**Kick-off: crane arm for the camera car**

Film crews who hire our camera cars want steady tracking shots from behind the car, also on bad roads. We need a vehicle-mounted camera crane arm that takes the shocks of the road and carries a three-axis stabilised head, complete with the rear step that it stands on. We plan twelve a year. It is a premium product: picture quality comes before cost.

**Performance**
- Camera with lens: up to 35 kg.
- At least 280 mm of vertical travel. With the full camera, bounce below 1.5 Hz and vertical vibration at 10 Hz and above at least halved.
- Working height adjustable by at least 300 mm between takes.
- Endless pan, roll 80 degrees each way, tilt from 70 up to 140 down, all at 180 degrees per second. The operator must keep control with the lens straight down.
- Cornering and braking at 0.8 g. The head must turn right round without touching the car.

**Limits**
- 24 V from its own battery, 360 W at most.
- Outdoor use, IP54, -20 to 40 °C.
- No more than 240 kg without camera, step included.

**What it meets**
- The car is 1,900 mm wide. The step lies 450 mm above the road and the bed 240 mm higher. Chassis brackets take M16 bolts, the bed's frame M12.
- The step carries the rear lamps, a 50 mm tow ball, and side rails of 48.3 mm scaffold tube for clamping lights.
- Cameras have 3/8-16 threads; accessories clamp on 15 mm rod.

The head must come off in the field with hand tools, and must stay tied to the arm if a joint below the arm's tip fails.

We are a small machining and welding shop. There is no money for moulds or dies, and two people assemble each unit.

---

**What the road asks**

I estimate 60 kg hanging on the arm without a camera, so 95 kg with one; 92 kg of that lies beyond the links. My cases are 0.8 g sideways or lengthwise, and a 3 g jolt in the head.

**Keeping the camera level over bumps**

1. **A passive arm.** A powered arm that follows a 1 Hz swell over ±160 mm moves at 1 m/s. Lifting 930 N at that speed takes about 930 W, and we have 360 W. A spring needs none.

2. **A parallelogram.** A sprung slide on the masts loses. With 95 kg at 0.96 m (895 N m) and guides 400 mm apart, friction at 0.1 is about 450 N, half the weight, so small bumps would not move it. A single swinging link would turn its tip by the full 40 degrees.

3. **Short links, long neck.** Links of 475 mm swinging ±20 degrees give 2 × 475 × sin 20° = 325 mm. The remaining reach is a neck beyond the links. In a parallelogram only link length loads the spring: 95 × 9.81 × 0.475 = 443 N m. Links covering the whole 906 mm would nearly double that.

4. **One coil-over strut.** The spring has 12 mm wire, 95 mm outside diameter and 11 active turns, for 33 N/mm. It acts at about 213 mm from the root pivot with the full camera. Bounce is √(33,000 × 0.213² / (95 × 0.475²)) / 2π = 1.3 Hz, or 1.25 Hz once the lever's change and the arm's slope are counted. At full compression it gives 5.1 kN at 148 mm, which holds 1.8 g, with 630 MPa in the wire before the curvature factor. It is shot-peened, and a 90 mm bump rubber takes over near the bottom. A threaded seat sets preload; a hand screw under the lower link trims the arm by 2 degrees each way.

**Standing on the car**

5. **Two masts, 360 mm apart.** On a single 60 mm mast, cornering would twist the clamp with 92 × 7.85 × 0.96 = 693 N m, needing 23 kN of friction. Two masts turn this into 1.9 kN each way. They are 6061 tube, 60 × 4. At 1.8 g each takes 805 N m, or 87 MPa, even without straps. Cornering asks more: at the top setting 1.9 kN × 1.15 m above the sockets is 2.2 kN m, or 236 MPa if bending takes it all. The hanging weight adds 48 MPa on one mast, and 6061-T6 yields near 240. What the clamps pass on as torsion and what the straps take must be worked out before release; if it is too little, the masts need a thicker wall. Ratchet straps to the bed stiffen them. A short handle limits tension to 200 daN, which already bends an unloaded mast to about half its yield. Six slit collars slide for height, and two bars keep carriage and strut bracket at their distance.

6. **Reach set by the tow ball.** The head sweeps a 585 mm radius. Leaning 7 degrees toward the car moves it another 122 mm. The pan axis therefore hangs about 890 mm behind the step's datum between the masts. The ball ends at 178 mm; with the arm at the foot of the masts that would leave about 10 mm, and only a few millimetres with the arm trimmed fully down. Stop collars keep the head 70 mm higher, so the roll cover's snout passes above the ball, and about 40 mm remains even with the arm trimmed fully down.

**Letting the head hang**

7. **Two damped pendulum axes.** The parallelogram holds the tip's angle to the car, but the car itself pitches and rolls. A free pendulum would lean 39 degrees at 0.8 g, so polyurethane buffers catch it, and its travel ends at 12 degrees sideways, 7 toward the car and 17 away. Bought rotary vane dampers calm both axes.

8. **Bearings for cornering.** The two bearings of each tip pair stand only 44 mm apart. Yaw alone is 92 × 7.85 × 0.431 = 311 N m, or 3.5 kN per bearing; with the sway moment I estimate 6 kN. A caged 6203 has 4.75 kN static capacity, so I use the full-complement type and order at least 7 kN. At the clevis, an estimated 410 N m over 42 mm gives 9.8 kN, so spherical plain bearings go there.

9. **An isolator for fast vibration.** The strut's damper passes quick, small movements. Four springs, 45 N/mm together, carry about 72 kg below them: 4 Hz, and about a fifth of the vibration at 10 Hz. Acetal pads against four ears carry pan torque with about 0.03 degrees of play.

**Aiming the lens**

10. **Pan, then roll, then tilt.** With roll innermost, roll and pan would line up when the lens points straight down and one direction would be lost. My order moves that point to 90 degrees of roll. A C-shaped yoke behind the camera leaves the view open. The tilt axis lies 190 mm ahead of pan, so the camera counterweights the yoke.

11. **Two servos per gear.** Biased against each other, they remove backlash; under load they pull together.

| Axis | Ratio | Rated | Peak |
|---|---|---|---|
| Pan, roll | 9 × 130/20 = 58.5 | 17 N m | 45 N m |
| Tilt | 9 × 100/20 = 45 | 13 N m | 35 N m |

I estimate 5 kg m² about pan, so peak torque reaches 180 degrees per second in about 0.35 s. A full camera 10 mm off the tilt axis asks 3.4 N m, so slides balance it in three directions.

12. **The roll joint carries most.** Camera and cradle stand 618 mm ahead of it: about 300 N m with the fork, 900 at 3 g. Two 71912 angular-contact bearings, back to back, carry it, and a web leads it into the housing's neck. At 3 g each 60 × 60 × 3 fork arm sees about 380 N m, or 31 MPa; welded 6061 yields near 115.

**Power and leads**

13. The supply passes a 15 A fuse, then a relay and transistors in series, each cut by its own contact of the stop button. Six servos could draw 26 A, so the control board caps their sum. A capsule slip ring allows endless pan. Tilt and gyro leads run through the hollow spindles.

**Making twelve a year**

- Step frame and base: sawn and laser-cut S235, welded; tread plate punched and embossed; tie bars laser-cut and bolted on.
- Links, fork and yoke: welded aluminium. Bearing and spindle seats are bored after welding, which removes distortion.
- Housings, tip bracket and neck: milled 6061, with pockets open to the cutter. Castings would need patterns.
- Spindles, gears, sway axle and isolator post: 42CrMo4, turned; gear teeth hobbed and hardened.
- Roll cover: printed nylon, because its dome and cable duct would otherwise need a mould.
- Bought: servos, encoders, slip ring, gyro block, strut damper, vane dampers, bearings, stop collars, straps.

**Assembly and service**

1. Weld, bore and coat the frames. Bolt the base to the step and set the masts.
2. Slide on the stop collars and the strut bracket, then the carriage with both links. Screw on the two tie bars. Pin the tip bracket and fit the strut.
3. Add sway axle, drum, neck, isolator and clevis.
4. Build the head from the fork outward. Plug and close one hatch at a time: the 24 V gyro plug and 5 V encoder plugs are alike, so the gyro's still needs a key of its own.
5. Hang the head by its hand nut. A 15 mm spigot and key seat before the 12 mm thread draws. Shackle the safety rope and tension the straps.
6. Lock the axes with their plungers, load the camera, unlock, balance and set preload.

**Check against the brief**

- 35 kg camera: strength to be tested.
- Travel: met, 325 mm, the last 65 into the bump rubber.
- Bounce: 1.25 Hz calculated; to be tested.
- Vibration: a fifth remains at 10 Hz by calculation; friction in the guide bushes is to be tested.
- Height: missed between takes, though the masts give about 310 mm. With the collars slack the strut presses its bracket down with 443 / 0.213 = 2.1 kN, so the carriage would jump up and the tip fall; the two tie bars prevent that. But nothing carries the pair, which can drop onto the stop collars. A self-locking hoist must carry both; its place, its fixing to the masts and its load have to be worked out. Until then the collars may be slackened only while a workshop crane holds the arm. The stays are unhooked first. At the top they are up to 240 mm too short, so two 0.3 m lengths of 8 mm chain must come with the arm: shackled to the bed's eyes, they take the stays' hooks in any link.
- Angles: met; endless pan, roll ±90, tilt 80 up to 165 down. Control straight down: met by the axis order.
- 180 degrees per second: to be tested; gearboxes must deliver 195 rpm on pan and roll.
- 0.8 g: missed for long bends. With 35 kg aboard I estimate 4 kg m of imbalance about pan, so 31 N m: within peak, above rated. The fork must be 60 mm shorter, at the cost of room behind the camera: (4 − 35 × 0.06) × 7.85 = 15 N m. That is close to the rated 17, so the head must be weighed before the fork is cut, also with a light camera, which tips the balance the other way. Structure and bearings are to be tested, once the masts' bending is worked out.
- Full turn: to be tested for the head itself. By geometry it clears the tow ball by about 40 mm at the bottom of the travel, and bending of the masts uses up part of that. Missed for a camera that reaches more than about 390 mm ahead of the tilt axis: facing the car, it can touch. The tow ball comes off for filming; two M16 bolts hold it. How far does your longest camera reach? The shorter fork allows 390 + 60 = 450 mm; the neck must grow by any excess over that, which loads masts and tip bearings more.
- 24 V, 360 W: met only at 24 V, where 24 × 15 A = 360 W, and as long as the control board's current cap holds; the 15 A fuse backs it up. A freshly charged pack gives more volts, so the board must cap watts instead. The battery pack and the console are left out of the program.
- IP54: to be tested. At -20 °C the upper guide bush keeps about 0.09 mm of its 0.25 mm play. For 40 °C, the heat of servos and boards in their closed housings has to be worked out.
- Mass: not shown yet, since only the camera is exempt. I reckon 189 kg, chains included; the finished pieces may total 211, which leaves 29 kg for the battery pack, the console, the hoist and the other changes still to come. Their masses have to be added up first.
- Car width (2 × 950 mm), bed height, bolt holes (17 mm for M16, 13.5 for M12), rails and camera fittings: met. Lamps: fitted, but missed on height. Their lenses start 339 mm above the road and UN R48 asks 350, so they must sit at least 11 mm higher on the rear beam. The step carries the 50 mm ball, but towing is missed: the ball's centre stands 477 mm above the road, higher than the 350 to 420 mm usual for it. A drop plate must lower it by 57 to 127 mm. It then hangs at least 27 mm below the rear beam, and its size, its bolts and the load it may tow have to be worked out. Until then nothing may be towed.
- Removal: met; one hex key frees the nut's lock screw.
- Tied head: the safety rope runs from the tip bracket to the pan housing, and its catch of a falling head is to be tested; missed for the pan, roll and tilt joints below it. A catch ring at the pan joint and slack ropes across roll and tilt must hold them; both have to be sized, and the yoke's top must be lowered for the ring, because the gap there is only 3 mm.
- Cost: not costed.

Trade-offs I accept: the full camera leans the head about 3.5 degrees, and it rides on a buffer under braking. With the arm at the foot of the masts and the cradle inverted, only about 110 mm of ground clearance would remain at the bottom of the travel. Stop collars on the masts raise the lowest setting by 70 mm, so about 180 mm remains, and 310 mm of adjustment. One case stays open: with the lens straight down, a camera reaching 390 mm ahead leaves only about 120 mm, and one reaching 450 about 60. The arm must stand higher for such shots; how much depends on your camera's reach. The rails stand 0.7 m above the step, so they are no fall guard. Nobody may ride on the step, and a sign on its riser says so. The axes have no brakes and go limp when stopped, so balance matters. The driver boards must short the servos' windings when power goes, which the program doesn't show yet; the run-out is to be tested.

The model below doesn't yet have the hoist, the stays' chains, the raised lamps, the gyro plug's key, the drop plate, the shorter fork, the catch ring or the slack ropes. All hold up its release, and so do the open sum on the masts' bending and your answer on the camera's reach, which decides whether the neck must grow.

design.py (build123d, millimetres) builds the pieces and their assembly, and ends with product, the parts list, where each made piece names the folder of its shop programs. Its other words: bodies: what moves as one, the first standing still; joins: how the copies of a body hold; joints: a tree, each at 0 in the pose drawn; holds_by: the pair that keeps a setting, or hand, or load; stops: copies that meet at the end of a range; loops: pins that close a linkage; couples: gears, screws, belts and cables; springs: their two ends; cables: drawn only; order: each copy with the way it comes from, and how far; show: about six seconds of the product at work; stands: false if it is held, hung or bolted down; mounted: what a wall, door or bench holds; bends: pressed aside as the other moves; yearly: how many are made in a year; spec: the ratings, loads, sizes and flows of such a product; drives: what moves each axis; tools: tool points with their payload. Part 1 of 5:

FILE: design.py
"""Camera car shock arm with a three-axis stabilised head, on its rear step."""

from contextlib import contextmanager
from functools import cache
from math import acos, asin, atan2, cos, degrees, hypot, pi, radians, sin, sqrt, tan

from build123d import *


# ---------------------------------------------------------------- sizes
# Step. Product frame: +x is the way the car drives, z = 0 is the underside of the step's rear beam.
DECK = 123                                            # top of the step, which is 450 above the road
BED = DECK + 240
STEP_REAR, STEP_FRONT, STEP_END, STEP_HALF = -65, 690, 990, 950
TREAD_T, RISER_T, RISER_R = 3, 2, 3
UNDER = DECK - TREAD_T
REAR_BEAM = dict(type="box", w=40, h=120, wall=2, r=4)
JOIST = dict(type="box", w=40, h=100, wall=2, r=4)
SIDE_JOIST = dict(type="box", w=40, h=80, wall=2, r=4)
SCAFFOLD = dict(type="tube", d=48.3, wall=3.2)
POST_SOCKET = dict(type="tube", d=57, wall=4)
CRUSH_TUBE = dict(type="tube", d=25, wall=4)
HITCH = dict(type="box", w=60, h=60, wall=4, r=8)
EYE_CHANNEL = dict(type="channel", w=40, h=30, wall=3)
POST_X, POST_Y, POST_TOPS = (5, 650), 880, (DECK + 740, DECK + 930)
POST_FOOT, POST_BOLT, EYE_PAD_T = 10, 18, 15
JOIST_Y = POST_Y + (POST_SOCKET["d"] + JOIST["w"]) / 2   # the outer joists back the post sockets
RAIL_Z, RAIL_REAR, COUPLER_GAP = DECK + 672, -150, 58
LAMP_Y, LAMP_Z, LAMP_PITCH, HITCH_Y, TOW_Z, TOW_PITCH = 775, 45, 120, 470, 58, 90
SIGN, SIGN_AT = (220, 110, 1), (600, DECK + 110)      # on the riser's upright wall
LASH_EYE = (5, 620)
SPARE_EYES = ((435, -845), (650, -525))
BED_EYE_X, BED_EYES_Y = 770, (-900, -510, -430, 430, 900)
LOOM_AT = (850, 150)                                  # socket for the supply and the console
CHASSIS_BOLTS = (720, 950)                            # M16, through each joist into the car's chassis brackets
BED_BOLTS = tuple((y, z) for y in (-920, -460, 0, 460, 920) for z in (DECK + 30, BED - 60))   # M12, from the riser into the bed's frame
RISER_SLOT, WINDOW_R = (-355, DECK + 100, 165, DECK + 195), 12
RISER_WINDOWS = tuple((y - 200, DECK + 10, y + 200, BED - 42) for y in (-690, -230, 230, 690))
TREAD_BAR, TREAD_PITCH = (36, 4, 1.5), 70

# Base and masts. Rig frame: on the step between the masts, raked forward.
RAKE, MAST_Y, MAST_FOOT, MAST_TOP = 3, 180, 14, 1530
MAST = dict(type="tube", d=60, wall=4)
SOCKET = dict(type="box", w=70, h=70, wall=4, r=5)
LEG = dict(type="tube", d=60.3, wall=2)
BRACE = dict(type="tube", d=48.3, wall=2)
PLATE_T, SOCKET_TOP, MAST_BOLT_Z, PINCH_Z, MAST_EYE_Z = 8, 250, 32, 225, 1505
FOOT_BOLTS, BACKING_T, EYE_SADDLE_T = ((5, 55), (45, 55)), 6, 3
LEG_Z, LEG_SPLAY, LEG_BOLT, LEG_PLATE_T, BRACE_X, CROSS_Z = 50, 12, 45, 10, 405, 78
LEG_REAR = SOCKET["w"] / 2 / cos(radians(RAKE)) + LEG_Z * tan(radians(RAKE))
LEG_LENGTH = (STEP_FRONT - LEG_PLATE_T - LEG_REAR) / cos(radians(LEG_SPLAY))
LEG_END_Y = MAST_Y + LEG_LENGTH * sin(radians(LEG_SPLAY))
BRACE_HALF = MAST_Y + (BRACE_X - LEG_REAR) * tan(radians(LEG_SPLAY))

# Carriage and strut bracket
COLLAR_PAD, COLLAR_BOLT, COLLAR_PINCH, COLLAR_LUG = 40, 33, 45, 24
COLLAR_H, STRUT_COLLAR_H, STRUT_COLLAR_ROW = 32, 70, 22
CHEEK_T, CHEEK_FRONT, WEB_X, WEB_BOLT = 18, 50, 20, 30
CHEEK_IN = MAST_Y - COLLAR_PAD - CHEEK_T
STRUT_TUBE = dict(type="tube", d=50, wall=3)
STRUT_TUBE_Z, STRUT_FOOT, STRUT_EAR_Y, STRUT_EAR_T = 477, (-81, 395), 10.3, 6   # the lowest setting, on the stop collars

# Arm. Link frame: x from the root pin to the tip pin, z square to it and upward.
PIVOT_X, PIVOT_Z, LINK, LINK_GAP, ARM_ANGLE = -70, 1020, 475, 135, 15
HEAVE = (-35, 5)
LINK_TUBE = dict(type="tube", d=38, wall=3)
TIE_TUBE = dict(type="tube", d=20, wall=4)
BOX_TUBE = dict(type="box", w=120, h=60, wall=3, r=4)
PIN_D, PIN_HOLE, BOSS_D, BOSS_L, SPACER_L = 17, 17.25, 44, 46, 9
SPACER_SEAT, SPACER_FLANGE, END_PLAY = (22, 7), 30, 0.3
PIVOT_BEARING = (17, 40, 12)                          # 6203
PIVOT_SEAT = (PIVOT_BEARING[1] - 0.02, PIVOT_BEARING[2])   # N7
TIP_W, NOSE_W = 56, 68
FORK_IN = TIP_W / 2 + SPACER_L
BAR_HALF = CHEEK_IN + CHEEK_T - PIVOT_BEARING[2] - SPACER_L
TUBE_ROOT_Y, TUBE_TIP_Y, TIE_X = 95, FORK_IN + BOSS_L / 2, 257
TOE_IN = degrees(atan2(TUBE_ROOT_Y - TUBE_TIP_Y, LINK))
TOE_T, TOE_R, TOE_DROP, TOE_REACH = 6, 9, 46, (-22, 62)
TRIM_SLOT, TRIM_WASHER = 20, (13, 24, 2.5)            # the trim screw moves along the toe as the lever swings; ISO 7089 washers span its slot
BRIDGE_T, BOX_X, BOX_H, BOX_GLAND_Z = 4, 210, 146, (35, 75)
LEVER_T, LEVER_SIDE_T, LEVER_PIVOT, TRIM_X, TRIM_Z, TRIM_L = 20, 8, (25, 70), 508, -137, 135
CRANK_BOLTS, BRACKET_BOLTS, STRUT_TOP = ((85, -60), (125, -60)), ((178, -60), (262, -72)), (167, -140)
DAMPER_TOP, DAMPER_D, DAMPER_ROD, SEAT_Z, SPRING_L = 310, 46, 16, 172, 320
MAIN_SPRING = dict(wire=12, outer=95, active_coils=11, free_length=358, fitted_length=SPRING_L)   # 33 N/mm: the empty head rests here, the full one 6.5 degrees lower, at 1.25 Hz
BUMP_L = 90                                           # takes over from 27 degrees down, where the strut's lever falls off

# Tip and sway joints. Neck frame: at the clevis pin, x parallel to the sway axis, toward the arm.
CLEVIS_AT, NECK_RISE, NECK_LIFT, NOSE_FACE = (-431, 181), 20, 20, 250   # the sway axis passes NECK_LIFT above the pin
SWAY_ROLL, SWAY_PITCH = 4, 4
SWAY, SWAY_FORWARD, SWAY_BACK = 12, 7, 17             # travel from plumb: each side, toward the car (clear of the strut at any pan), and away from it
SWAY_BEARING = (35, 62, 14)                           # 6007
DRUM_D, DRUM_L, DRUM_END_D, DRUM_PCD, DRUM_BORE, NECK_FLANGE = 140, 118, 96, 80, 132, 14
AXLE_PILOT, AXLE_PCD, NECK_TOP, BRACKET_TOP = 44, 64, 56, 151
SPIDER_Z, SPIDER_HUB, SPIDER_ARM, DRUM_LUG_W = (2, 18), 82, (63, 16), 22
ROLL_BUFFER, ROLL_BUFFER_R = (18, 20, 15), 53.5        # width, height, length
PITCH_BUFFER, PITCH_SQUEEZE = (12, 34, 20), 3         # thickness, width, height
VANE_D, VANE_BORE, VANE_L, VANE_PCD, VANE_PIN = 86, 44, 26, (62, 76), (8, 8)   # rotary dampers: circles on the rotor and on the case
VANE_ARM_T, VANE_FOOT, VANE_FOOT_BOLTS = 10, (91, 18), (-14, 14)
DRUM_BEARINGS, DRUM_BOLTS = (47, 102), (62, 90, 118, 242, 270, 298)
NECK_L, TAIL_L, TAIL_R = NOSE_FACE - DRUM_L - NECK_FLANGE, 64, 10
CLEVIS_BEARING, CLEVIS_BALL, CLEVIS_RING_W = (17, 30, 14), 25, 10   # GE17, ISO 12240-1, with its sphere and its outer ring's width
CLEVIS_SEAT = (CLEVIS_BEARING[1] - 0.02, (CLEVIS_BEARING[2] + CLEVIS_RING_W) / 2)   # N7
CLEVIS_T, CLEVIS_BLOCK, CLEVIS_BOLTS = 12, (-100, -55), ((-34, -87), (0, -87), (34, -87))
TIP_EYE, PAN_EYE = (-152, 54), (67, 55)               # the safety rope's eyes, on the far side

# Isolator. Hanger frame: at the clevis pin, z up the pan axis.
POST_D, POST_SEAT, POST_TAIL, POST_PILOT, POST_BOLTS, POST_END = 40, 32, 27, 32, (20, 28), -282
POST_KEY = (10, 25, 8, 5)                             # DIN 6885: width, length, height, depth in the shaft
CAP_Z, TRAY_Z, MOUNT_Z, MOUNT_FACE = (-126, -116), (-236, -196), (-252, -242), -304
TRAY_HALF, TRAY_HUB, COIL_AT, COIL_SEAT_T = 88, -226, 62, 2
EAR_T, EAR_IN, EAR_HOOK, EAR_BOLTS = 12, 76, 13, (62, 78)
EAR_PAD, EAR_PAD_BOLTS, EAR_PAD_PLAY = (24, 34, 6), (-9, 9), 0.02
UPPER_BUSH, LOWER_BUSH, BUSH_TIGHT, BARB, BARB_L, BARB_PLAY = 46, 34, 0.06, 0.35, 3, 0.1
UPPER_BUSH_BORE = POST_D + 0.15                       # acetal shrinks toward the post in the cold
FLOAT = (-20, 4)
SMALL_SPRING = dict(wire=4.5, outer=44.5, active_coils=5, free_length=74, fitted_length=CAP_Z[0] - TRAY_Z[1] - 2 * COIL_SEAT_T)
MOUNT_THREAD, MOUNT_PCD, MOUNT_KEY, NUT_LOCK_Z = 110, 66, 42, -284
MOUNT_SPIGOT, NUT_THREAD_L, NUT_LIP = 15, 12, 8       # the nut drops back further than its thread is long, so spigot and key seat first
MOUNT_O_RING, SPINDLE_O_RING, O_RING_GAP = (78, 2.5), (51, 2), 0.8   # squeezed to this share of their cord

# Drives. Drive frame: z along the axis
HOUSING_L, WALL, MAIN_FLOOR, MOTOR_Z, MOTOR_PLATE_T, GEAR_Z = 100, 4, 7, 60, 5, (73, 82)
MODULE, PINION_TEETH, MAIN_TEETH, TILT_TEETH, BACKLASH = 1, 20, 130, 100, 0.06
MAIN_BEARING, TILT_BEARING = (60, 85, 13), (25, 47, 12)   # 71912 and 6005
SEAT_FLOOR, SEAT_TOP, GEAR_WEB, KEY, KEYWAY = 9, 58, 77, (6, 12, 6, 3.5), 2.8
MAIN_HUB, TILT_HUB, GEAR_PLAY, THRUST_T = 72, 37, 0.03, 2
PLATE_NIP = 0.5                                       # the motor plate stands this far off its boss, and so bears on the outer rings
MAIN_MOTORS, TILT_MOTORS = (0, 180), (-90 - 7 * 360 / TILT_TEETH, -90 + 7 * 360 / TILT_TEETH)
MAIN_PCD, TILT_PCD, MOTOR_PCD, MOTOR_PILOT, MOTOR_D, MOTOR_L = 95, 57, 35, 26, 45, 52
FLANGE_D, FLANGE_Z, FLANGE_PCD, FLANGE_DOWEL = 96, (-17, -9), 82, 5
TRUNNION_PCD, TRUNNION_PILOT, READ_HEAD_BOLTS = 50, 20, ((-16, 47), (16, 47))
PAN_BOX, PAN_LID_T, PAN_LID_BOLT, SLIP_PCD = (236, 170), 8, (109, 76), 36
ROLL_R, ROLL_POD, ROLL_NECK, ROLL_COVER_BOLTS = 88, (104, 48), 105, ((-99, -43), (99, -43), (-99, 43), (99, 43), (-48, 98), (48, 98))
ROLL_WEB_Z, ROLL_WEB_R = 40, 20                       # top and corners of the web between bearing boss and neck
FOOT_SCREWS = ((-33, 22), (33, 22), (-33, 86), (33, 86))
TILT_BOX, TILT_COVER_BOLTS = (58, -92, 62), ((-52, -86), (52, -86), (-52, 56), (52, 56))
IDLER_L, IDLER_BEARING_Z, IDLER_PCD = 68, 20, 55
HATCH, WINDOW, BOARD, BOARD_HOLES, HATCH_T, STANDOFF = (138, 84), (116, 62), (110, 56), (102, 48), 3, 8
GASKET_T, GASKET_GAP, FOAM_T, FOAM_GAP = 1.5, 1.2, 3, 2   # as cut, and as squeezed
ROLL_RANGE, TILT_RANGE, OVERRUN = (-90, 90), (-165, 80), 4   # the buffers meet their lugs this far beyond each end
STOP_PIN, STOP_RING, STOP_H, ROLL_STOP_R, TILT_STOP_R = (10, 16), 18, 5, 64, 43
BOARD_T = 1.6
DRIVER_PLUGS = {"in": (46, 8), "out": (-46, 8), "motor 1": (-31, -21), "motor 2": (25, -21), "encoder": (-3, 22)}
CONTROL_PLUGS = {"in": (46, 8), "out": (-46, 8), "gyro": (-3, 22), "camera": (-31, -21)}
POWER_PLUGS = {"in": (-45, 2), "out": (45, -2), "stop": (-34, -19)}
HATCH_BOLTS = tuple((x, y) for x in (-63, 0, 63) for y in (-36.5, 36.5))

# Head. Head frame: where the pan and roll axes cross, x along the lens.
HEAD_DROP, PAN_ANGLE, YOKE_TOP, GAP, ROLL_GAP = 1005, 41, 557, 3, STOP_H + 1
YOKE_HALF, YOKE_SIDE_T, SKIN_T, YOKE_BACK, ROLL_FACE, YOKE_FOOT, YOKE_NOSE = 55, 3, 2, -570, -428, 158, 95
OUTER_SKIN = ((32, 100, 18), (3, 542, 56), (3, 100, 16))   # straight, outside radius, turn
INNER_R, INNER_TURN, NOSE_R, YOKE_HEAD_X, YOKE_HEAD_T = 415, 75, 18, -62, 6
YOKE_BOLTS, SPIGOT_H, SPIGOT_LEAD, HEEL = tuple((-497 + 27 * k, z) for k in range(-2, 3) for z in (170, 193)), 45, 2, (22, 32)
YOKE_HATCHES, HATCH_CIRCLE = (149, 130, 111), (-40, 40, 480)   # far side
FORK_TUBE = dict(type="box", w=60, h=60, wall=3, r=3)
HUB_HALF, HUB_L, FORK_Y, FORK_HEADINGS, FORK_ROOT_L = 75, 75, 225, (55, 20), 149
TILT_X, TILT_FACE = 190, 190
COLUMN = dict(type="box", w=90, h=30, wall=2.5, r=2.5)
COLUMN_Y, COLUMN_Z, COLUMN_END_T, COLUMN_BOLT = 159, (-95, 204), 10, 32
SLEEVE_HALF, SLEEVE_Z, SLEEVE_BACK, SLEEVE_BOLTS, LOCK_Z = 64, (-80, 52), 10, (-70, -14, 42), (14, -42)
SLEEVE_OUT = TILT_FACE - 6
SLEEVE_IN = COLUMN_Y - COLUMN["h"] / 2 - 0.6
BALANCE, BALANCE_PIN, BALANCE_PIN_D, GIB, LEAD_HOLE = (-55, 5), (28, -40), 8, (96, 28, 4), 12   # the columns' travel in their sleeves, its stop pin and the clamp's gib
BALANCE_SCREW, BALANCE_SCREW_L, BALANCE_NUT_L = (54, -172), 140, 24
BASE_H, BASE_PAD, BASE_WALL, BASE_ROOM_R, GYRO_BOLT = 48, 12, 7, 50, (16, 44)
BRIDGE_TOP, ROD_POST_Y, ROD_Z, ROD_D = 268, 68, 47, 15
CAMERA_PLATE, DOVETAIL, PLATE_TRAVEL, SIDE_TRAVEL = (250, 90, 12), (80, 8), (-35, 35), (-55, 10)   # the dovetail has 60 degree flanks
CROSS_SLIDE, CROSS_SLIDE_T, CLAMP_X, CLAW_X, CLAW_Y, JAW_SCREW_Z = (92, -38, 50), 12, 78, 75, 5, 5   # half length, near and far edge
CLAW, CLAW_GROOVE, PLATE_PIN, SIDE_PIN_Y, SLIDE_PIN = (40, 8), (3, 6), (12, 22), -16, (6, 12, 4)   # the groove's depth and ledge; the stop pins' size and stand-out
LOCK_REACH, LOCK_LUG_T, LOCK_GAP, LOCK_HOLE = 18, 8, 6, (8.1, 4.2)   # plungers that lock pan, roll and tilt for loading and transport
PAN_LOCK, ROLL_LOCK, TILT_LOCK = (0, YOKE_HALF + LOCK_REACH), (-64, -30 - LOCK_REACH), (14, 33 + LOCK_REACH)
PAYLOAD = 35

PITCH = {3: 0.5, 4: 0.7, 5: 0.8, 6: 1, 8: 1.25, 10: 1.5, 12: 1.75, 16: 2}
CLEAR = {3: 3.4, 4: 4.5, 5: 5.5, 6: 6.6, 8: 9, 10: 11, 12: 13.5, 16: 17}
X, Y, Z = Vector(1, 0, 0), Vector(0, 1, 0), Vector(0, 0, 1)
ALU, SHEET_ALU, STEEL, STAINLESS = "aluminium 6061-T6", "aluminium 5052-H32", "mild steel S235", "stainless steel 303"
ALLOY, ACETAL, RUBBER, NICKEL = "alloy steel 42CrMo4", "acetal (POM)", "rubber EPDM", "nickel-plated steel"
BLACK, GREY, DARK, BRIGHT, ZINC = "#1d1e21 paint", "#5f615c paint", "#333537 paint", "aluminium", "zinc steel"
ANODISED, HARD_ANODISED, HARD_BLACK = "#1d1e21 anodised aluminium", "#5f615c hard anodised aluminium", "#1d1e21 hard anodised aluminium"


# ---------------------------------------------------------------- modelling helpers
PIECES = {}


def listed(entry):
    """Enters the piece that a make_ function builds in the list of pieces."""
    def enter(function):
        folder = function.__name__.removeprefix("make_")
        PIECES[folder.replace("_", " ").capitalize()] = entry if "bought" in entry else {"folder": folder, **entry}
        return cache(function)
    return enter


def made(material, finish, **more):
    return listed({"material": material, "finish": finish, **more})


def bought(name, finish, material, grams, **more):
    return listed({"bought": name, "finish": finish, "material": material, "grams": grams, **more})


def thread(male, d, start, end, pitch=None):
    start, end = ((0, 0, p) if isinstance(p, (int, float)) else p for p in (start, end))
    return {"male": male, "d": d, "pitch": pitch or PITCH[d], "from": list(start), "to": list(end)}


def polar(r, angle):
    return r * cos(radians(angle)), r * sin(radians(angle))


def circle_of(pcd, count, z=0, first=0):
    return [(*polar(pcd / 2, first + 360 * k / count), z) for k in range(count)]


def corners(x, y, z=0):
    return [(a * x, b * y, z) for a in (-1, 1) for b in (-1, 1)]


def closed(turns):
    """A face from corners, each a point or the three points of an arc, joined by straight lines."""
    edges = []
    for here, after in zip(turns, turns[1:] + turns[:1]):
        if len(here) == 3:
            edges.append(Edge.make_three_point_arc(*here))
        if (after[0] - here[-1]).length > 1e-6:
            edges.append(Edge.make_line(here[-1], after[0]))
    face = Face(Wire(edges))
    return face if face.normal_at().Z > 0 else -face


def outline(*points):
    """A polygon of (x, y, r): r rounds that corner, and a negative r chamfers it."""
    spots, turns = [Vector(p[0], p[1]) for p in points], []
    for k, (point, at) in enumerate(zip(points, spots)):
        r = point[2] if len(point) > 2 else 0
        a, b = (spots[k - 1] - at).normalized(), (spots[(k + 1) % len(spots)] - at).normalized()
        half = acos(max(-1, min(1, a.dot(b)))) / 2
        if r > 0:
            turns.append([at + a * (r / tan(half)), at + (a + b).normalized() * (r / sin(half) - r), at + b * (r / tan(half))])
        else:
            turns += [[at - a * r], [at - b * r]] if r else [[at]]
    return closed(turns)


def panel(x0, y0, x1, y1, r=0):
    return outline((x0, y0, r), (x1, y0, r), (x1, y1, r), (x0, y1, r))


def centred(w, h, r=0):
    return panel(-w / 2, -h / 2, w / 2, h / 2, r)


def wrap(*circles):
    """The outline that a belt takes round circles (x, y, r), anticlockwise; a negative r is a hollow."""
    normals = [atan2(b[1] - a[1], b[0] - a[0]) - acos((a[2] - b[2]) / hypot(b[0] - a[0], b[1] - a[1])) for a, b in zip(circles, circles[1:] + circles[:1])]
    turns = []
    for k, (x, y, r) in enumerate(circles):
        sweep = (normals[k] - normals[k - 1]) % (2 * pi) - (2 * pi if r < 0 else 0)
        turns.append([Vector(x + r * cos(t), y + r * sin(t)) for t in (normals[k - 1] + sweep * f for f in (0, 0.5, 1))])
    return closed(turns)


def disc(d, x=0, y=0):
    return Face(Wire.make_circle(d / 2, Plane((x, y, 0))))


def sector(inner, outer, first, last):
    arc = lambda r, angles: [Vector(*polar(r, a)) for a in angles]
    return closed([arc(outer, (first, (first + last) / 2, last)), arc(inner, (last, (first + last) / 2, first))])


def pad(face, start, end, plane=Plane.XY, mode=Mode.ADD):
    """Extrudes a sketch on a plane from one offset to another."""
    extrude(plane.offset(start) * face, amount=end - start, dir=plane.z_dir, mode=mode)


def pocket(face, start, end, plane=Plane.XY):
    pad(face, start, end, plane, Mode.SUBTRACT)


def turned(*points):
    """Revolves a profile of (diameter, z, chamfer) about z."""
    revolve(Plane.XZ * outline(*[(p[0] / 2, p[1], -p[2] if len(p) > 2 else 0) for p in points]), Axis.Z)


def ring(inner, outer, start, end, edge=0):
    turned((inner, start, edge if inner else 0), (outer, start, edge), (outer, end, edge), (inner, end, edge if inner else 0))


def drill(spots, along, *stages, lead=0):
    """Stepped holes from each spot: stages of (diameter, depth), and a lead-in chamfer at the mouth."""
    points, top = [(0, 0)], 0
    for k, (d, depth) in enumerate(stages):
        points += [(d / 2 + lead, 0), (d / 2, lead)] if lead and not k else [(d / 2, top)]
        points.append((d / 2, top := depth))
    hole = Solid.revolve(Plane.XZ * outline(*points, (0, top)), 360, Axis.Z)
    add([Plane(spot, z_dir=along) * hole for spot in spots], mode=Mode.SUBTRACT)


def tap(spots, along, d, depth):
    """Blind tapped holes, drilled three pitches deeper than the thread."""
    drill(spots, along, (d, depth), (round(d - PITCH[d], 1), depth + 3 * PITCH[d]))


def stock(section, start, end, first=(0, 0), last=(0, 0)):
    """A length of tube along z; first and last are the mitre and bevel of its cuts."""
    wall = section["wall"]
    if section["type"] == "tube":
        outer, inner = disc(section["d"]), disc(section["d"] - 2 * wall)
    else:
        outer, inner = centred(section["w"], section["h"], section["r"]), centred(section["w"] - 2 * wall, section["h"] - 2 * wall, max(section["r"] - wall, 0))
    pad(Face(outer.outer_wire(), [inner.outer_wire()]), start - 60, end + 60)
    for z, (mitre, bevel), keep in ((start, first, Keep.TOP), (end, last, Keep.BOTTOM)):
        split(bisect_by=Plane((0, 0, z), z_dir=(-tan(radians(mitre)), -tan(radians(bevel)), 1)), keep=keep)


def through(at, along, d, reach=200):
    """A hole or cope right across, with its axis through a point."""
    drill([Vector(at) - Vector(along) * reach], along, (d, 2 * reach))


def rod(a, b, d, mode=Mode.ADD):
    a, b = Vector(a), Vector(b)
    add(Solid.make_cylinder(d / 2, (b - a).length, Plane(a, z_dir=b - a)), mode=mode)


def hexagon(across):
    return outline(*[polar(across / sqrt(3), 60 * k) for k in range(6)])


def teeth(count):
    """An involute spur gear of 20 degrees with a tooth on +x; each flank is an arc through three points of the involute."""
    pitch = MODULE * count / 2
    base, tip, root = pitch * cos(radians(20)), pitch + MODULE, pitch - 1.25 * MODULE
    involute = lambda r: tan(acos(min(base / r, 1))) - acos(min(base / r, 1))
    half = lambda r: degrees((pi * MODULE / 2 - BACKLASH) / (2 * pitch) + involute(pitch) - involute(r))
    radii, turns = (max(base, root), pitch, tip), []
    for k in range(count):
        at = lambda r, side: Vector(*polar(r, 360 * k / count + side * half(r)))
        feet = root < base
        turns += [[at(root, -1)]] * feet + [[at(r, -1) for r in radii], [at(r, 1) for r in radii[::-1]]] + [[at(root, 1)]] * feet
    return closed(turns)


def spot(place, x=0, y=0, z=0):
    return (place * Pos(x, y, z)).position


def way(place, direction=Z):
    return spot(place, *Vector(direction)) - place.position


def facing(at, direction):
    """A place at a point, with its z along a direction."""
    return Plane(Vector(at), z_dir=Vector(direction)).location


def flat_on(origin, x_dir, z_dir):
    return Plane(Vector(origin), x_dir=Vector(x_dir), z_dir=Vector(z_dir)).location


SIDE = Plane.XZ                                       # sketch in x and z; offsets run toward -y
FLIP = Rot(180, 0, 0)

# ---------------------------------------------------------------- frames
RIG = Pos(0, 0, DECK) * Rot(0, RAKE, 0)
CARRIAGE = RIG * Pos(0, 0, PIVOT_Z + LINK_GAP / 2)
LOWER, UPPER = (RIG * Pos(PIVOT_X, 0, z) * Rot(0, ARM_ANGLE, 0) * Rot(0, 0, 180) for z in (PIVOT_Z, PIVOT_Z + LINK_GAP))
TIP = RIG * Pos(PIVOT_X - LINK * cos(radians(ARM_ANGLE)), 0, PIVOT_Z + LINK * sin(radians(ARM_ANGLE)))
ON_NOSE = Pos(CLEVIS_AT[0], 0, CLEVIS_AT[1]) * Rot(0, NECK_RISE, 0)
ON_AXLE = flat_on((NOSE_FACE, 0, NECK_LIFT), Z, -X)
NECK = TIP * ON_NOSE * Pos(0, 0, NECK_LIFT) * Rot(SWAY_ROLL, 0, 0) * Pos(0, 0, -NECK_LIFT)
AXLE, DRUM = TIP * ON_NOSE * ON_AXLE, NECK * ON_AXLE
HANGER = NECK * Rot(0, -NECK_RISE - RAKE - SWAY_PITCH, 0)
HEAD = HANGER * Pos(0, 0, -HEAD_DROP) * Rot(0, 0, PAN_ANGLE)
CRADLE = HEAD * Pos(TILT_X, 0, 0)
PAN_Z = YOKE_TOP + GAP - HEAD_DROP
PAN = HANGER * Pos(0, 0, PAN_Z)
ROLL = HEAD * flat_on((ROLL_FACE, 0, 0), -Y, -X)
TILT, IDLER = (CRADLE * Rot(0, 0, turn) * flat_on((0, TILT_FACE, 0), -X, Y) for turn in (0, 180))
IDLER = IDLER * Rot(0, 0, 180)
STRUT_EYES = spot(RIG, STRUT_FOOT[0], 0, STRUT_FOOT[1]), spot(LOWER, STRUT_TOP[0], 0, STRUT_TOP[1])
STRUT = flat_on(STRUT_EYES[0], Y.cross(STRUT_EYES[1] - STRUT_EYES[0]), STRUT_EYES[1] - STRUT_EYES[0])


def strut_length(heave):
    return (spot(LOWER * Rot(0, -heave, 0), STRUT_TOP[0], 0, STRUT_TOP[1]) - STRUT_EYES[0]).length


STRUT_L = strut_length(0)
STROKE = tuple(strut_length(angle) - STRUT_L for angle in HEAVE)
FORK_KNEE_L = (FORK_Y - HUB_HALF - FORK_ROOT_L * sin(radians(FORK_HEADINGS[0]))) / sin(radians(FORK_HEADINGS[1]))
FORK_START = Vector(ROLL_FACE + ROLL_GAP + HUB_L / 2, HUB_HALF)
FORK_KNEE = FORK_START + Vector(*polar(FORK_ROOT_L, FORK_HEADINGS[0]))
FORK_ELBOW = FORK_KNEE + Vector(*polar(FORK_KNEE_L, FORK_HEADINGS[1]))
FORK_ARM_L = TILT_X - TILT_BOX[0] - FORK_ELBOW.X
ON_HATCHES = [Pos(*(Vector(HATCH_CIRCLE[:2]) + Vector(*polar(HATCH_CIRCLE[2], a)))) * Rot(0, 0, a - 90) for a in YOKE_HATCHES]


# ---------------------------------------------------------------- step
@made(STEEL, DARK)
def make_rear_beam():
    """Lies across the car: z along the beam, y up."""
    middle = UNDER - REAR_BEAM["h"] / 2
    with BuildPart() as beam:
        stock(REAR_BEAM, -STEP_HALF, STEP_HALF)
        for side in (-1, 1):
            through((0, TOW_Z - middle, side * TOW_PITCH / 2), X, CRUSH_TUBE["d"] + 0.2)
            through((0, LAMP_Z - middle, side * LAMP_Y), X, 16)
            for end in (-1, 1):
                drill([(REAR_BEAM["w"] / 2, LAMP_Z - middle, side * LAMP_Y + end * LAMP_PITCH / 2)], -X, (12, 10), (CLEAR[5], REAR_BEAM["w"]))
    return beam.part


@made(STEEL, DARK)
def make_beam_cap():
    wall = REAR_BEAM["wall"]
    with BuildPart() as cap:
        pad(centred(REAR_BEAM["w"] - 2 * wall - 0.2, REAR_BEAM["h"] - 2 * wall - 0.2, REAR_BEAM["r"] - wall), -wall, 0)
    return cap.part


@made(STEEL, DARK)
def make_crush_tube():
    """Carries an M16 bolt through the rear beam or a joist."""
    with BuildPart() as tube:
        stock(CRUSH_TUBE, 0, REAR_BEAM["w"])
    return tube.part


def joist(section):
    with BuildPart() as tube:
        stock(section, STEP_REAR + REAR_BEAM["w"], STEP_END - RISER_T)
        for z in CHASSIS_BOLTS:
            through((0, 0, z), X, CRUSH_TUBE["d"] + 0.2)
    return tube.part


@made(STEEL, DARK)
def make_joist():
    return joist(JOIST)


@made(STEEL, DARK)
def make_side_joist():
    return joist(SIDE_JOIST)


def chequer(rear, front, clear):
    """(x, y, angle) of the bars between two edges; clear lists the (x, y, radius) that stay flat."""
    rows, columns = int((front - rear - 80) // TREAD_PITCH) + 1, int((2 * STEP_HALF - 80) // TREAD_PITCH) + 1
    bars = [((rear + front + (2 * i + 1 - rows) * TREAD_PITCH) / 2, (2 * k + 1 - columns) * TREAD_PITCH / 2, 45 + 90 * ((i + k) % 2)) for i in range(rows) for k in range(columns)]
    return [bar for bar in bars if all(hypot(bar[0] - x, bar[1] - y) > r + TREAD_BAR[0] / 2 + 6 for x, y, r in clear)]


def emboss(bars, top, t):
    """Raises the bars out of a sheet's top face, with flanks of 45 degrees."""
    length, width, height = TREAD_BAR
    bar = Solid.extrude_taper(centred(length + 2 * height, width + 2 * height), Z * height, 45)
    for z, mode in ((top, Mode.ADD), (top - t, Mode.SUBTRACT)):
        add([Pos(x, y, z) * Rot(0, 0, angle) * bar for x, y, angle in bars], mode=mode)


POST_HOLES = [(x, side * POST_Y) for x in POST_X for side in (-1, 1)]
EYE_HOLES = [(LASH_EYE[0], side * LASH_EYE[1]) for side in (-1, 1)] + list(SPARE_EYES)
STEP_BARS = chequer(STEP_REAR, STEP_FRONT, [(x, y, 30) for x, y in POST_HOLES + EYE_HOLES] + [(10, side * (MAST_Y + 15), 80) for side in (-1, 1)])
BED_BARS = chequer(STEP_FRONT, STEP_END, [(BED_EYE_X, y, 16) for y in BED_EYES_Y] + [(*LOOM_AT, 16)])


@made(STEEL, DARK)
def make_tread_plate():
    with BuildPart() as plate:
        pad(panel(STEP_REAR, -STEP_HALF, STEP_FRONT, STEP_HALF), 0, TREAD_T)
        drill([(x, y, 0) for x, y in POST_HOLES], Z, (49, TREAD_T))
        bolts = [(x, side * (MAST_Y + y)) for x, y in FOOT_BOLTS for side in (-1, 1)]
        drill([(x, y, 0) for x, y in bolts + EYE_HOLES], Z, (CLEAR[12], TREAD_T))
        emboss(STEP_BARS, TREAD_T, TREAD_T)
    return plate.part


@made(STEEL, DARK)
def make_foot_backing():
    """Welded to the joist under a mast's foot, whose bolts it takes."""
    with BuildPart() as backing:
        pad(panel(FOOT_BOLTS[0][0] - 20, JOIST["w"] / 2, FOOT_BOLTS[1][0] + 20, FOOT_BOLTS[0][1] + 20, 2), -BACKING_T / 2, BACKING_T / 2)
        drill([(x, y, -BACKING_T / 2) for x, y in FOOT_BOLTS], Z, (14.5, BACKING_T))
    return backing.part


@made(STEEL, DARK)
def make_riser():
    """The rear edge of the bed, a channel that opens downward; the bed goes on beyond it."""
    t, low = RISER_T, UNDER - SIDE_JOIST["h"] / 2
    with BuildPart() as riser:
        pad(outline((STEP_FRONT, UNDER), (STEP_FRONT + t, UNDER), (STEP_FRONT + t, BED - t, RISER_R), (STEP_END - t, BED - t, RISER_R), (STEP_END - t, low),
                    (STEP_END, low), (STEP_END, BED, RISER_R + t), (STEP_FRONT, BED, RISER_R + t)), -STEP_HALF, STEP_HALF, SIDE)
        pocket(panel(*RISER_SLOT, WINDOW_R), STEP_FRONT, STEP_FRONT + t, Plane.YZ)
        for window in RISER_WINDOWS:
            pocket(panel(*window, WINDOW_R), STEP_END - t, STEP_END, Plane.YZ)
        drill([(STEP_END, y, z) for y, z in BED_BOLTS], -X, (CLEAR[12], t))
        drill([(STEP_FRONT, side * LEG_END_Y + end * LEG_BOLT, DECK + LEG_Z) for side in (-1, 1) for end in (-1, 1)], X, (13, t))
        drill([(BED_EYE_X, y, BED) for y in BED_EYES_Y], -Z, (CLEAR[12], t))
        drill([(*LOOM_AT, BED)], -Z, (16.5, t))
        emboss(BED_BARS, BED, t)                      # the upright wall is left plain for the leg plates
    return riser.part


@made(STEEL, DARK)
def make_eye_channel():
    """Lies under the bed from wall to wall and carries an eye bolt; y points down."""
    half, h, wall = EYE_CHANNEL["w"] / 2, EYE_CHANNEL["h"], EYE_CHANNEL["wall"]
    with BuildPart() as channel:
        pad(outline((-half, 0), (half, 0), (half, h), (half - wall, h), (half - wall, wall), (wall - half, wall), (wall - half, h), (-half, h)), STEP_FRONT + RISER_T + RISER_R, STEP_END - RISER_T - RISER_R)
        drill([(0, 0, BED_EYE_X)], Y, (CLEAR[12], wall))
    return channel.part


@made(STEEL, DARK)
def make_eye_pad():
    """Tapped for an eye bolt, under the tread plate."""
    with BuildPart() as backing:
        pad(disc(56), 0, EYE_PAD_T)
        drill([(0, 0, 0)], Z, (12, EYE_PAD_T))
    return backing.part


@made(STEEL, DARK)
def make_post_socket():
    with BuildPart() as socket:
        stock(POST_SOCKET, 0, UNDER - POST_FOOT)
        through((0, 0, POST_BOLT), Y, CLEAR[8])
    return socket.part


@made(STEEL, DARK)
def make_hitch_socket():
    with BuildPart() as socket:
        stock(HITCH, 0, 100)
    return socket.part


def guard_post(top):
    with BuildPart() as post:
        stock(SCAFFOLD, 0, top - POST_FOOT)
        through((0, 0, POST_BOLT), Y, CLEAR[8])
    return post.part


@made(ALU, BRIGHT)
def make_rear_post():
    return guard_post(POST_TOPS[0])


@made(ALU, BRIGHT)
def make_front_post():
    return guard_post(POST_TOPS[1])


@made(ALU, BRIGHT)
def make_guard_rail():
    with BuildPart() as rail:
        stock(SCAFFOLD, RAIL_REAR, STEP_END)
    return rail.part


@bought("right-angle scaffold coupler 48.3, EN 74 clamp", ZINC, STEEL, 700)
def make_scaffold_coupler():
    with BuildPart() as coupler:
        rod((0, 0, -24), (0, 0, 24), 60)
        rod((-24, COUPLER_GAP, 0), (24, COUPLER_GAP, 0), 60)
        pad(panel(-18, 20, 18, 38), -18, 18)
        pad(panel(24, -12, 48, 10), -13, 13)
        pad(panel(-13, COUPLER_GAP - 10, 13, COUPLER_GAP + 12), 24, 48)
        pad(Pos(37, 0) * hexagon(21), 12, 26, SIDE)
        pad(Pos(0, 37) * hexagon(21), -COUPLER_GAP - 26, -COUPLER_GAP - 12, SIDE)
        through((0, 0, 0), Z, SCAFFOLD["d"] - 0.04)
        through((0, COUPLER_GAP, 0), X, SCAFFOLD["d"] - 0.04)
    return coupler.part


LAMP, LENS = "trailer rear lamp 12 V 5 W", (312, 66, 6)


@bought(LAMP, "black plastic", "ABS", 330, threads=[thread(False, 5, (x, 0, 0), (x, 0, 14)) for x in (-LAMP_PITCH / 2, LAMP_PITCH / 2)])
def make_rear_lamp():
    with BuildPart() as lamp:
        pad(centred(330, 80, 8), 0, 26)
        chamfer(lamp.faces().sort_by(Axis.Z)[-1].edges(), 3)
        pocket(centred(*LENS), 22, 26)
        drill([(x, 0, 0) for x in (-LAMP_PITCH / 2, LAMP_PITCH / 2)], Z, (5, 14))
    return lamp.part


@bought(LAMP, "#b8502e plastic", "acrylic", 120)
def make_rear_lens():
    with BuildPart() as lens:
        pad(centred(*LENS), 22, 28)
        chamfer(lens.faces().sort_by(Axis.Z)[-1].edges(), 1.5)
        pocket(Pos(-LENS[0] / 5, 0) * centred(2, LENS[1]), 27, 28)   # the seam beside the indicator
    return lens.part


@made(SHEET_ALU, "#d9b21f paint")
def make_step_sign():
    """Printed: nobody may ride on the step."""
    with BuildPart() as sign:
        pad(centred(*SIGN[:2], 8), 0, SIGN[2])
    return sign.part


@bought("flange tow ball 50, ISO 1103, holes 90 for M16", DARK, STEEL, 1600)
def make_tow_ball():
    with BuildPart() as tow:
        pad(centred(125, 56, 14), -14, 0, Plane.YZ)
        rod((-10, 0, 0), (-43, 0, 0), 32)
        revolve(Plane.YZ.offset(-43) * disc(32), Axis((-43, 0, 45), (0, 1, 0)), 90)
        rod((-88, 0, 45), (-88, 0, 80), 32)
        add(Pos(-88, 0, 92) * Solid.make_sphere(25))
        drill([(0, y, 0) for y in (-TOW_PITCH / 2, TOW_PITCH / 2)], -X, (CLEAR[16], 14))
    return tow.part


EYE_RISE, EYE_R, EYE_WIRE, HOOK_R, HOOK_WIRE, SAFETY_EYE = 26, 21, 12, 16, 7, 8 / 12


def eye_on_shank(d, shank, scale=1):
    """A collar and a ring on a threaded shank; scale sizes both."""
    with BuildPart() as bolt:
        turned((0, -shank), (d, -shank, 1), (d, 0), *[(a * scale, b * scale) for a, b in ((30, 0), (30, 4), (18, 9), (0, 9))])
        add(Solid.make_torus(EYE_R * scale, EYE_WIRE / 2 * scale, Plane((0, 0, (EYE_RISE + 1) * scale), x_dir=(0, 0, -1), z_dir=(0, 1, 0))))
    return bolt.part


@bought("eye bolt DIN 580 M12", ZINC, STEEL, 180, threads=[thread(True, 12, 0, -20.5)])
def make_eye_bolt():
    return eye_on_shank(12, 20.5)


@bought("swivel eye bolt M12 x 28, grade 10, WLL 750 kg in any direction", ZINC, ALLOY, 200, threads=[thread(True, 12, 0, -28)])
def make_swivel_eye_bolt():
    return eye_on_shank(12, 28)


@bought("swivel eye bolt M8 x 12, grade 10, WLL 300 kg in any direction", "blackened steel", ALLOY, 55, threads=[thread(True, 8, 0, -12)])
def make_safety_eye_bolt():
    return eye_on_shank(8, 12, SAFETY_EYE)


def eye_bolt_at(foot, axis, toward):
    """An eye bolt turned so that its ring lies in the plane of the pull."""
    pull = Vector(toward) - foot
    return flat_on(foot, pull - axis * pull.dot(axis), axis)


def eyes_between(low, low_axis, high, high_axis):
    return eye_bolt_at(low, low_axis, high + high_axis * (EYE_RISE + 1)), eye_bolt_at(high, high_axis, low + low_axis * (EYE_RISE + 1))


STRAP_EYES = [eyes_between(Vector(BED_EYE_X, y, BED), Z, spot(RIG, MAST["d"] / 2 + EYE_SADDLE_T, side * MAST_Y, MAST_EYE_Z), way(RIG, X)) for side, y in zip((-1, 1), BED_EYES_Y[2:4])]
STAY_EYES = [eyes_between(Vector(BED_EYE_X, y, BED), Z, spot(CARRIAGE, CHEEK_FRONT, side * (CHEEK_IN + CHEEK_T / 2)), way(RIG, X)) for side, y in zip((-1, 1), BED_EYES_Y[1::3])]
LASH_Z = SOCKET_TOP + 28
LASH_EYES = [eye_bolt_at(Vector(LASH_EYE[0], side * LASH_EYE[1], DECK), Z, spot(RIG, 0, side * MAST_Y, LASH_Z)) for side in (-1, 1)]


def hook(eye, toward):
    """A snap hook that hangs in an eye bolt and is pulled toward a point; gives its far end."""
    centre = spot(eye, z=EYE_RISE + 1)
    pull = (toward - centre).normalized()
    middle = centre + pull * (EYE_R - EYE_WIRE / 2 - HOOK_WIRE / 2 + HOOK_R - 0.05)
    add(Solid.make_torus(HOOK_R, HOOK_WIRE / 2, Plane(middle, x_dir=way(eye, Y), z_dir=pull.cross(way(eye, Y)))))
    return middle + pull * (HOOK_R - 1)


def run_of(a, b, flat=Y):
    """The plane at a whose z runs to b, with x square to the way that the webbing faces."""
    return Plane(a, x_dir=(b - a).cross(flat), z_dir=b - a)


def webbing(a, b, narrow=(True, True), flat=Y):
    """50 mm polyester webbing, folded narrow where it enters a hook."""
    length, plane = (b - a).length, run_of(a, b, flat)
    left = [(4, 0), (25, min(length / 3, 200))] if narrow[0] else [(22, 0)]
    right = [(25, length - min(length / 3, 200)), (4, length)] if narrow[1] else [(20, length)]
    edge = left + right
    pad(outline(*edge, *[(-x, z) for x, z in edge[::-1]]), -1, 1, Plane(a, x_dir=plane.x_dir, z_dir=plane.x_dir.cross(plane.z_dir)))


def eye_centres(eyes):
    return [spot(eye, z=EYE_RISE + 1) for eye in eyes]


def mast_strap(eyes):
    low, high = eye_centres(eyes)
    with BuildPart() as strap:
        webbing(hook(eyes[0], high), hook(eyes[1], low))
    return strap.part


@bought("short-handle ratchet buckle for 50 mm webbing, LC 2000 daN, STF 200 daN", ZINC, STEEL, 900)
def make_ratchet():
    """Frame, spool and handle; the webbing runs through it along z. A full hand's force bends a mast to half of its yield."""
    with BuildPart() as body:
        pad(outline((-8, -60, 4), (8, -60, 4), (22, 0, 18), (8, 50, 4), (-8, 50, 4), (-16, 0, 18)), -32, 32, Plane((0, 0, 0), x_dir=(0, 1, 0), z_dir=(1, 0, 0)))
        for x in (-30, 30):
            rod((x, 12, 0), (x, 26, 115), 7)
        rod((-38, 26, 115), (38, 26, 115), 13)
        pocket(centred(50.2, 2.2), -70, 70)
    return body.part


ORANGE = "#e2702f fabric"


@bought("webbing strap 50 mm with snap hooks, LC 2000 daN, orange", ORANGE, "fabric", 350)
def make_orange_strap():
    return mast_strap(STRAP_EYES[0])


@bought("webbing strap 50 mm with snap hooks, LC 2000 daN, black", "#1d1e21 fabric", "fabric", 350)
def make_black_strap():
    return mast_strap(STRAP_EYES[1])


def lashing_run(side):
    """From the deck eye to the loop round the mast."""
    eye, loop = LASH_EYES[side > 0], spot(RIG, 0, side * (MAST_Y + MAST["d"] / 2 + 3), LASH_Z)
    return eye, spot(eye, z=EYE_RISE + 1), loop


def lashing(side):
    eye, low, loop = lashing_run(side)
    with BuildPart() as strap:
        webbing(hook(eye, loop), loop, (True, False), Z)
        pad(disc(MAST["d"] + 10), LASH_Z - 22, LASH_Z + 22, Plane(RIG * Pos(0, side * MAST_Y)))
        if side < 0:
            pad(centred(74, 52, 20), 85, 235, run_of(low, loop, Z))
            bend = Vector(STEP_REAR - 40, -120, BED - 8)
            webbing(spot(RIG, -31, -MAST_Y + 10, LASH_Z + 2), bend, (False, False), Y)
            webbing(bend + Vector(4, 0, 16), Vector(STEP_REAR - 36, -115, DECK - 110), (False, False), X + Y * 0.2)
        pocket(disc(MAST["d"]), LASH_Z - 40, LASH_Z + 40, Plane(RIG * Pos(0, side * MAST_Y)))
    return strap.part


@bought("webbing lashing 50 mm with snap hook and loop, 6 m", ORANGE, "fabric", 550)
def make_near_lashing():
    return lashing(-1)


@bought("webbing lashing 50 mm with snap hook and loop, 0.6 m", ORANGE, "fabric", 90)
def make_far_lashing():
    return lashing(1)


def stay(eyes):
    low, high = eye_centres(eyes)
    with BuildPart() as rope:
        a, b = hook(eyes[0], high), hook(eyes[1], low)
        rod(a, b, 5)
        along = (a - b).normalized()
        for start, end, d in ((6, 130, 10), (130, 260, 17), (260, 380, 10)):
            rod(b + along * start, b + along * end, d)
        rod(a - along * 6, a - along * 60, 10)
    return rope.part


@bought("wire rope stay 5 mm with snap hooks and turnbuckle M10, 1.1 m", "stainless steel", "stainless steel 316", 450)
def make_short_stay():
    return stay(STAY_EYES[0])


@bought("wire rope stay 5 mm with snap hooks and turnbuckle M10, 1.3 m", "stainless steel", "stainless steel 316", 480)
def make_long_stay():
    return stay(STAY_EYES[1])


# ---------------------------------------------------------------- base and masts
@made(STEEL, DARK)
def make_foot_plate():
    with BuildPart() as plate:
        pad(panel(-45, -45, 65, 75, 8), 0, PLATE_T)
        drill([(x, y, 0) for x, y in FOOT_BOLTS], Z, (14.5, PLATE_T))
        drill([(0, 0, 0)], Z, (10, PLATE_T))          # drain
    return plate.part


@made(STEEL, DARK)
def make_mast_socket():
    with BuildPart() as socket:
        stock(SOCKET, PLATE_T / cos(radians(RAKE)), SOCKET_TOP, first=(RAKE, 0))
        through((0, 0, MAST_BOLT_Z), Y, 12.5)
        through((0, 0, PINCH_Z), X, CLEAR[8])
    return socket.part


@made(STEEL, DARK)
def make_base_cross_tube():
    with BuildPart() as tube:
        stock(LEG, SOCKET["h"] / 2 - MAST_Y, MAST_Y - SOCKET["h"] / 2)
        drill([(0, 0, 0)], -X, (5, LEG["d"]))         # vent
    return tube.part


def base_leg(side):
    """z runs forward, x to the left of the car, y up."""
    with BuildPart() as leg:
        stock(LEG, 0, LEG_LENGTH, first=(side * LEG_SPLAY, degrees(atan2(tan(radians(RAKE)), cos(radians(LEG_SPLAY))))), last=(side * LEG_SPLAY, 0))
        drill([(0, 0, LEG_LENGTH / 4)], -Y, (5, LEG["d"]))   # vent
    return leg.part


@made(STEEL, DARK)
def make_near_leg():
    return base_leg(-1)


@made(STEEL, DARK)
def make_far_leg():
    return base_leg(1)


@made(STEEL, DARK)
def make_base_brace():
    with BuildPart() as brace:
        stock(BRACE, 14 - BRACE_HALF, BRACE_HALF - 14)
        for side in (-1, 1):
            through((0, 0, side * BRACE_HALF), (cos(radians(LEG_SPLAY)), 0, side * sin(radians(LEG_SPLAY))), LEG["d"], 60)
        drill([(0, 0, 0)], Y, (5, BRACE["d"]))        # vent
    return brace.part


@made(STEEL, DARK)
def make_leg_plate():
    with BuildPart() as plate:
        pad(outline((-62, -LEG_Z, 3), (62, -LEG_Z, 3), (62, 44, 40), (-62, 44, 40)), 0, LEG_PLATE_T)
        drill([(x, 0, 0) for x in (-LEG_BOLT, LEG_BOLT)], Z, (10, LEG_PLATE_T))
        drill([(0, 0, 0)], Z, (48, LEG_PLATE_T))
    return plate.part


@made(STEEL, DARK)
def make_leg_backing():
    """Spreads the pull of a leg's screws behind the riser's wall."""
    with BuildPart() as backing:
        pad(centred(2 * LEG_BOLT + 34, 40, 4), 0, BACKING_T)
        drill([(x, 0, 0) for x in (-LEG_BOLT, LEG_BOLT)], Z, (CLEAR[10], BACKING_T))
    return backing.part


@made(ALU, BRIGHT)
def make_mast():
    with BuildPart() as mast:
        stock(MAST, MAST_FOOT, MAST_TOP)
        through((0, 0, MAST_BOLT_Z), Y, 12.5)
        drill([(MAST["d"], 0, MAST_EYE_Z)], -X, (12.5, MAST["d"]))
    return mast.part


MAST_PIN_GRIP = SOCKET["h"] + 0.8


@made(STAINLESS, "stainless steel", threads=[thread(True, 10, -MAST_PIN_GRIP - 2, -MAST_PIN_GRIP - 16)])
def make_mast_pin():
    """Its washer seats on the shoulder, so that the nut doesn't crush the socket."""
    with BuildPart() as pin:
        turned((0, -MAST_PIN_GRIP - 16), (10, -MAST_PIN_GRIP - 16, 1), (10, -MAST_PIN_GRIP), (12.3, -MAST_PIN_GRIP), (12.3, 0), (20, 0), (20, 8, 1), (0, 8))
        for side in (-1, 1):
            pocket(panel(side * 8.5, -11, side * 11, 11), 2, 9)
    return pin.part

@made(ALU, BRIGHT)
def make_mast_plug():
    inner = MAST["d"] - 2 * MAST["wall"] - 0.4
    with BuildPart() as plug:
        turned((0, -45), (inner, -45, 1), (inner, 0), (MAST["d"], 0), (MAST["d"], 4, 1), (0, 4))
        tap([(inner / 2, 0, MAST_EYE_Z - MAST_TOP)], -X, 12, 25)
    return plug.part


@made(ALU, BRIGHT)
def make_eye_saddle():
    """Gives the strap's eye bolt a flat seat on the mast."""
    top = MAST["d"] / 2 + EYE_SADDLE_T
    with BuildPart() as saddle:
        pad(panel(20, -16, top, 16), -16, 16)
        through((0, 0, 0), Z, MAST["d"])
        through((0, 0, 0), X, 12.5)
    return saddle.part


# ---------------------------------------------------------------- carriage and strut bracket
@bought("one-piece clamping collar 60 x 88 x 19 with screw M8", BRIGHT, ALU, 170)
def make_stop_collar():
    """Ends the strut bracket's way down the mast; its top lies at z = 0."""
    with BuildPart() as stop:
        ring(MAST["d"] + 0.1, 88, -19, 0, 0.5)
        pocket(panel(0, -1.5, 60, 1.5), -19, 0)
    return stop.part


TIE_BAR = (PIVOT_Z - STRUT_TUBE_Z - STRUT_COLLAR_ROW, 20, 5)   # between its holes, width, thickness


@made(STEEL, BLACK)
def make_tie_bar():
    """Keeps carriage and strut bracket together while their collars are slack."""
    length, width, t = TIE_BAR
    with BuildPart() as bar:
        pad(centred(width, length + width, width / 2), 0, t)
        drill([(0, end * length / 2, 0) for end in (-1, 1)], Z, (CLEAR[8], t))
    return bar.part


@made(STAINLESS, "stainless steel")
def make_tie_spacer():
    """Fills the step between the carriage's cheek and the strut bracket's thinner end plate."""
    return spacer(CLEAR[8], 16, CHEEK_T - PLATE_T)


def collar(height, rows):
    """A slit clamp on the mast: its pad faces +y, its pinch screws lie at +x."""
    with BuildPart() as clamp:
        pad(wrap((0, 0, 38), (35, -COLLAR_LUG - 8.5, -8.5), (54, 4 - COLLAR_LUG, 4), (54, COLLAR_PAD - 4, 4), (-39, COLLAR_PAD - 4, 4), (-39, 10, 4)), -height / 2, height / 2)
        drill([(0, 0, height / 2)], -Z, (MAST["d"] + 0.1, height), lead=0.5)
        pocket(panel(0, -3.25, 60, 3.25), -height, height)
        drill([(COLLAR_PINCH, -COLLAR_LUG - 10, z) for z in rows], Y, (CLEAR[8], COLLAR_LUG + 10), (8, 80))
        tap([(x, COLLAR_PAD, z) for x in (-COLLAR_BOLT, COLLAR_BOLT) for z in rows], -Y, 8, 15)
    return clamp.part


@made(ALU, BLACK)
def make_carriage_collar():
    return collar(COLLAR_H, (0,))


@made(ALU, BLACK)
def make_strut_collar():
    return collar(STRUT_COLLAR_H, (-STRUT_COLLAR_ROW, STRUT_COLLAR_ROW))


@made(ALU, BLACK)
def make_carriage_cheek():
    """Carries both root bearings; z points to the mast."""
    rows, top = (-LINK_GAP / 2, LINK_GAP / 2), LINK_GAP / 2 + COLLAR_H / 2
    with BuildPart() as cheek:
        pad(wrap((CHEEK_FRONT - 6, top - 6, 6), (PIVOT_X, rows[1], 29), (PIVOT_X, rows[0], 29), (CHEEK_FRONT - 6, 6 - top, 6)), 0, CHEEK_T)
        drill([(PIVOT_X, y, CHEEK_T) for y in rows], -Z, (PIVOT_SEAT[0], PIVOT_SEAT[1] + END_PLAY / 2), (34, CHEEK_T), lead=0.5)
        pocket(panel(-84, -34, 2, 34, 10), 5, CHEEK_T)
        drill([(x, y, 0) for x in (-COLLAR_BOLT, COLLAR_BOLT) for y in rows] + [(WEB_X, y, 0) for y in (-WEB_BOLT, WEB_BOLT)], Z, (CLEAR[8], CHEEK_T))
        tap([(CHEEK_FRONT, 0, CHEEK_T / 2)], -X, 12, 23)
    return cheek.part


@made(ALU, BLACK)
def make_carriage_web():
    with BuildPart() as web:
        pad(centred(2 * CHEEK_IN, 90), -7.5, 7.5)
        for x in (-48, 48):
            pocket(panel(x - 40, -28, x + 40, 28, 12), -8, 8)
        for side in (-1, 1):
            tap([(side * CHEEK_IN, y, 0) for y in (-WEB_BOLT, WEB_BOLT)], X * -side, 8, 16)
    return web.part


@made(STEEL, BLACK)
def make_strut_tube():
    half = MAST_Y - COLLAR_PAD - PLATE_T
    with BuildPart() as tube:
        stock(STRUT_TUBE, -half, half)
    return tube.part


@made(STEEL, BLACK)
def make_strut_end_plate():
    with BuildPart() as plate:
        pad(centred(90, STRUT_COLLAR_H, 8), 0, PLATE_T)
        drill(corners(COLLAR_BOLT, STRUT_COLLAR_ROW), Z, (9.5, PLATE_T))
        drill([(0, 0, 0)], Z, (10, PLATE_T))          # vent
    return plate.part


@made(STEEL, BLACK)
def make_strut_ear():
    eye = STRUT_FOOT[0], STRUT_FOOT[1] - STRUT_TUBE_Z
    with BuildPart() as ear:
        pad(wrap((0, 0, 37), (*eye, 22)), 0, STRUT_EAR_T)
        drill([(0, 0, 0)], Z, (STRUT_TUBE["d"] + 0.3, STRUT_EAR_T))
        drill([(*eye, 0)], Z, (12.5, STRUT_EAR_T))
    return ear.part


# ---------------------------------------------------------------- arm
def boss_blank(bore, start, end):
    with BuildPart() as boss:
        turned((bore, start), (BOSS_D, start, 0.8), (BOSS_D, end, 0.8), (bore, end))
    return boss.part


ROOT_BLANK, TIP_BLANK = (18.5, -BAR_HALF, BAR_HALF), (PIN_D - 1, 0, BOSS_L)


@made(ALU, BLACK)
def make_root_bar():
    """Reamed right through after welding, for both its spacers."""
    with BuildPart() as bar:
        add(boss_blank(*ROOT_BLANK))
        through((0, 0, 0), Z, SPACER_SEAT[0])
    return bar.part


@made(ALU, BLACK)
def make_tip_boss():
    """Both bosses of a link are bored in line after welding."""
    with BuildPart() as boss:
        add(boss_blank(*TIP_BLANK))
        drill([(0, 0, 0)], Z, SPACER_SEAT, lead=0.5)
        drill([(0, 0, BOSS_L)], -Z, (PIN_D, BOSS_L), lead=0.5)
    return boss.part


def link_tube(tied):
    """Coped to the root bar at z = 0 and to the tip boss; x points away from the arm's middle."""
    length, across = LINK / cos(radians(TOE_IN)), Vector(cos(radians(TOE_IN)), 0, -sin(radians(TOE_IN)))
    with BuildPart() as tube:
        stock(LINK_TUBE, 13, length - 13)
        for z in (0, length):
            through((0, 0, z), across, BOSS_D, 40)
        if tied:
            through((0, 0, length * TIE_X / LINK), across, TIE_TUBE["d"] + 0.2, 40)
        drill([(0, 0, 60)], -X, (4, LINK_TUBE["d"]))  # vent
    return tube.part
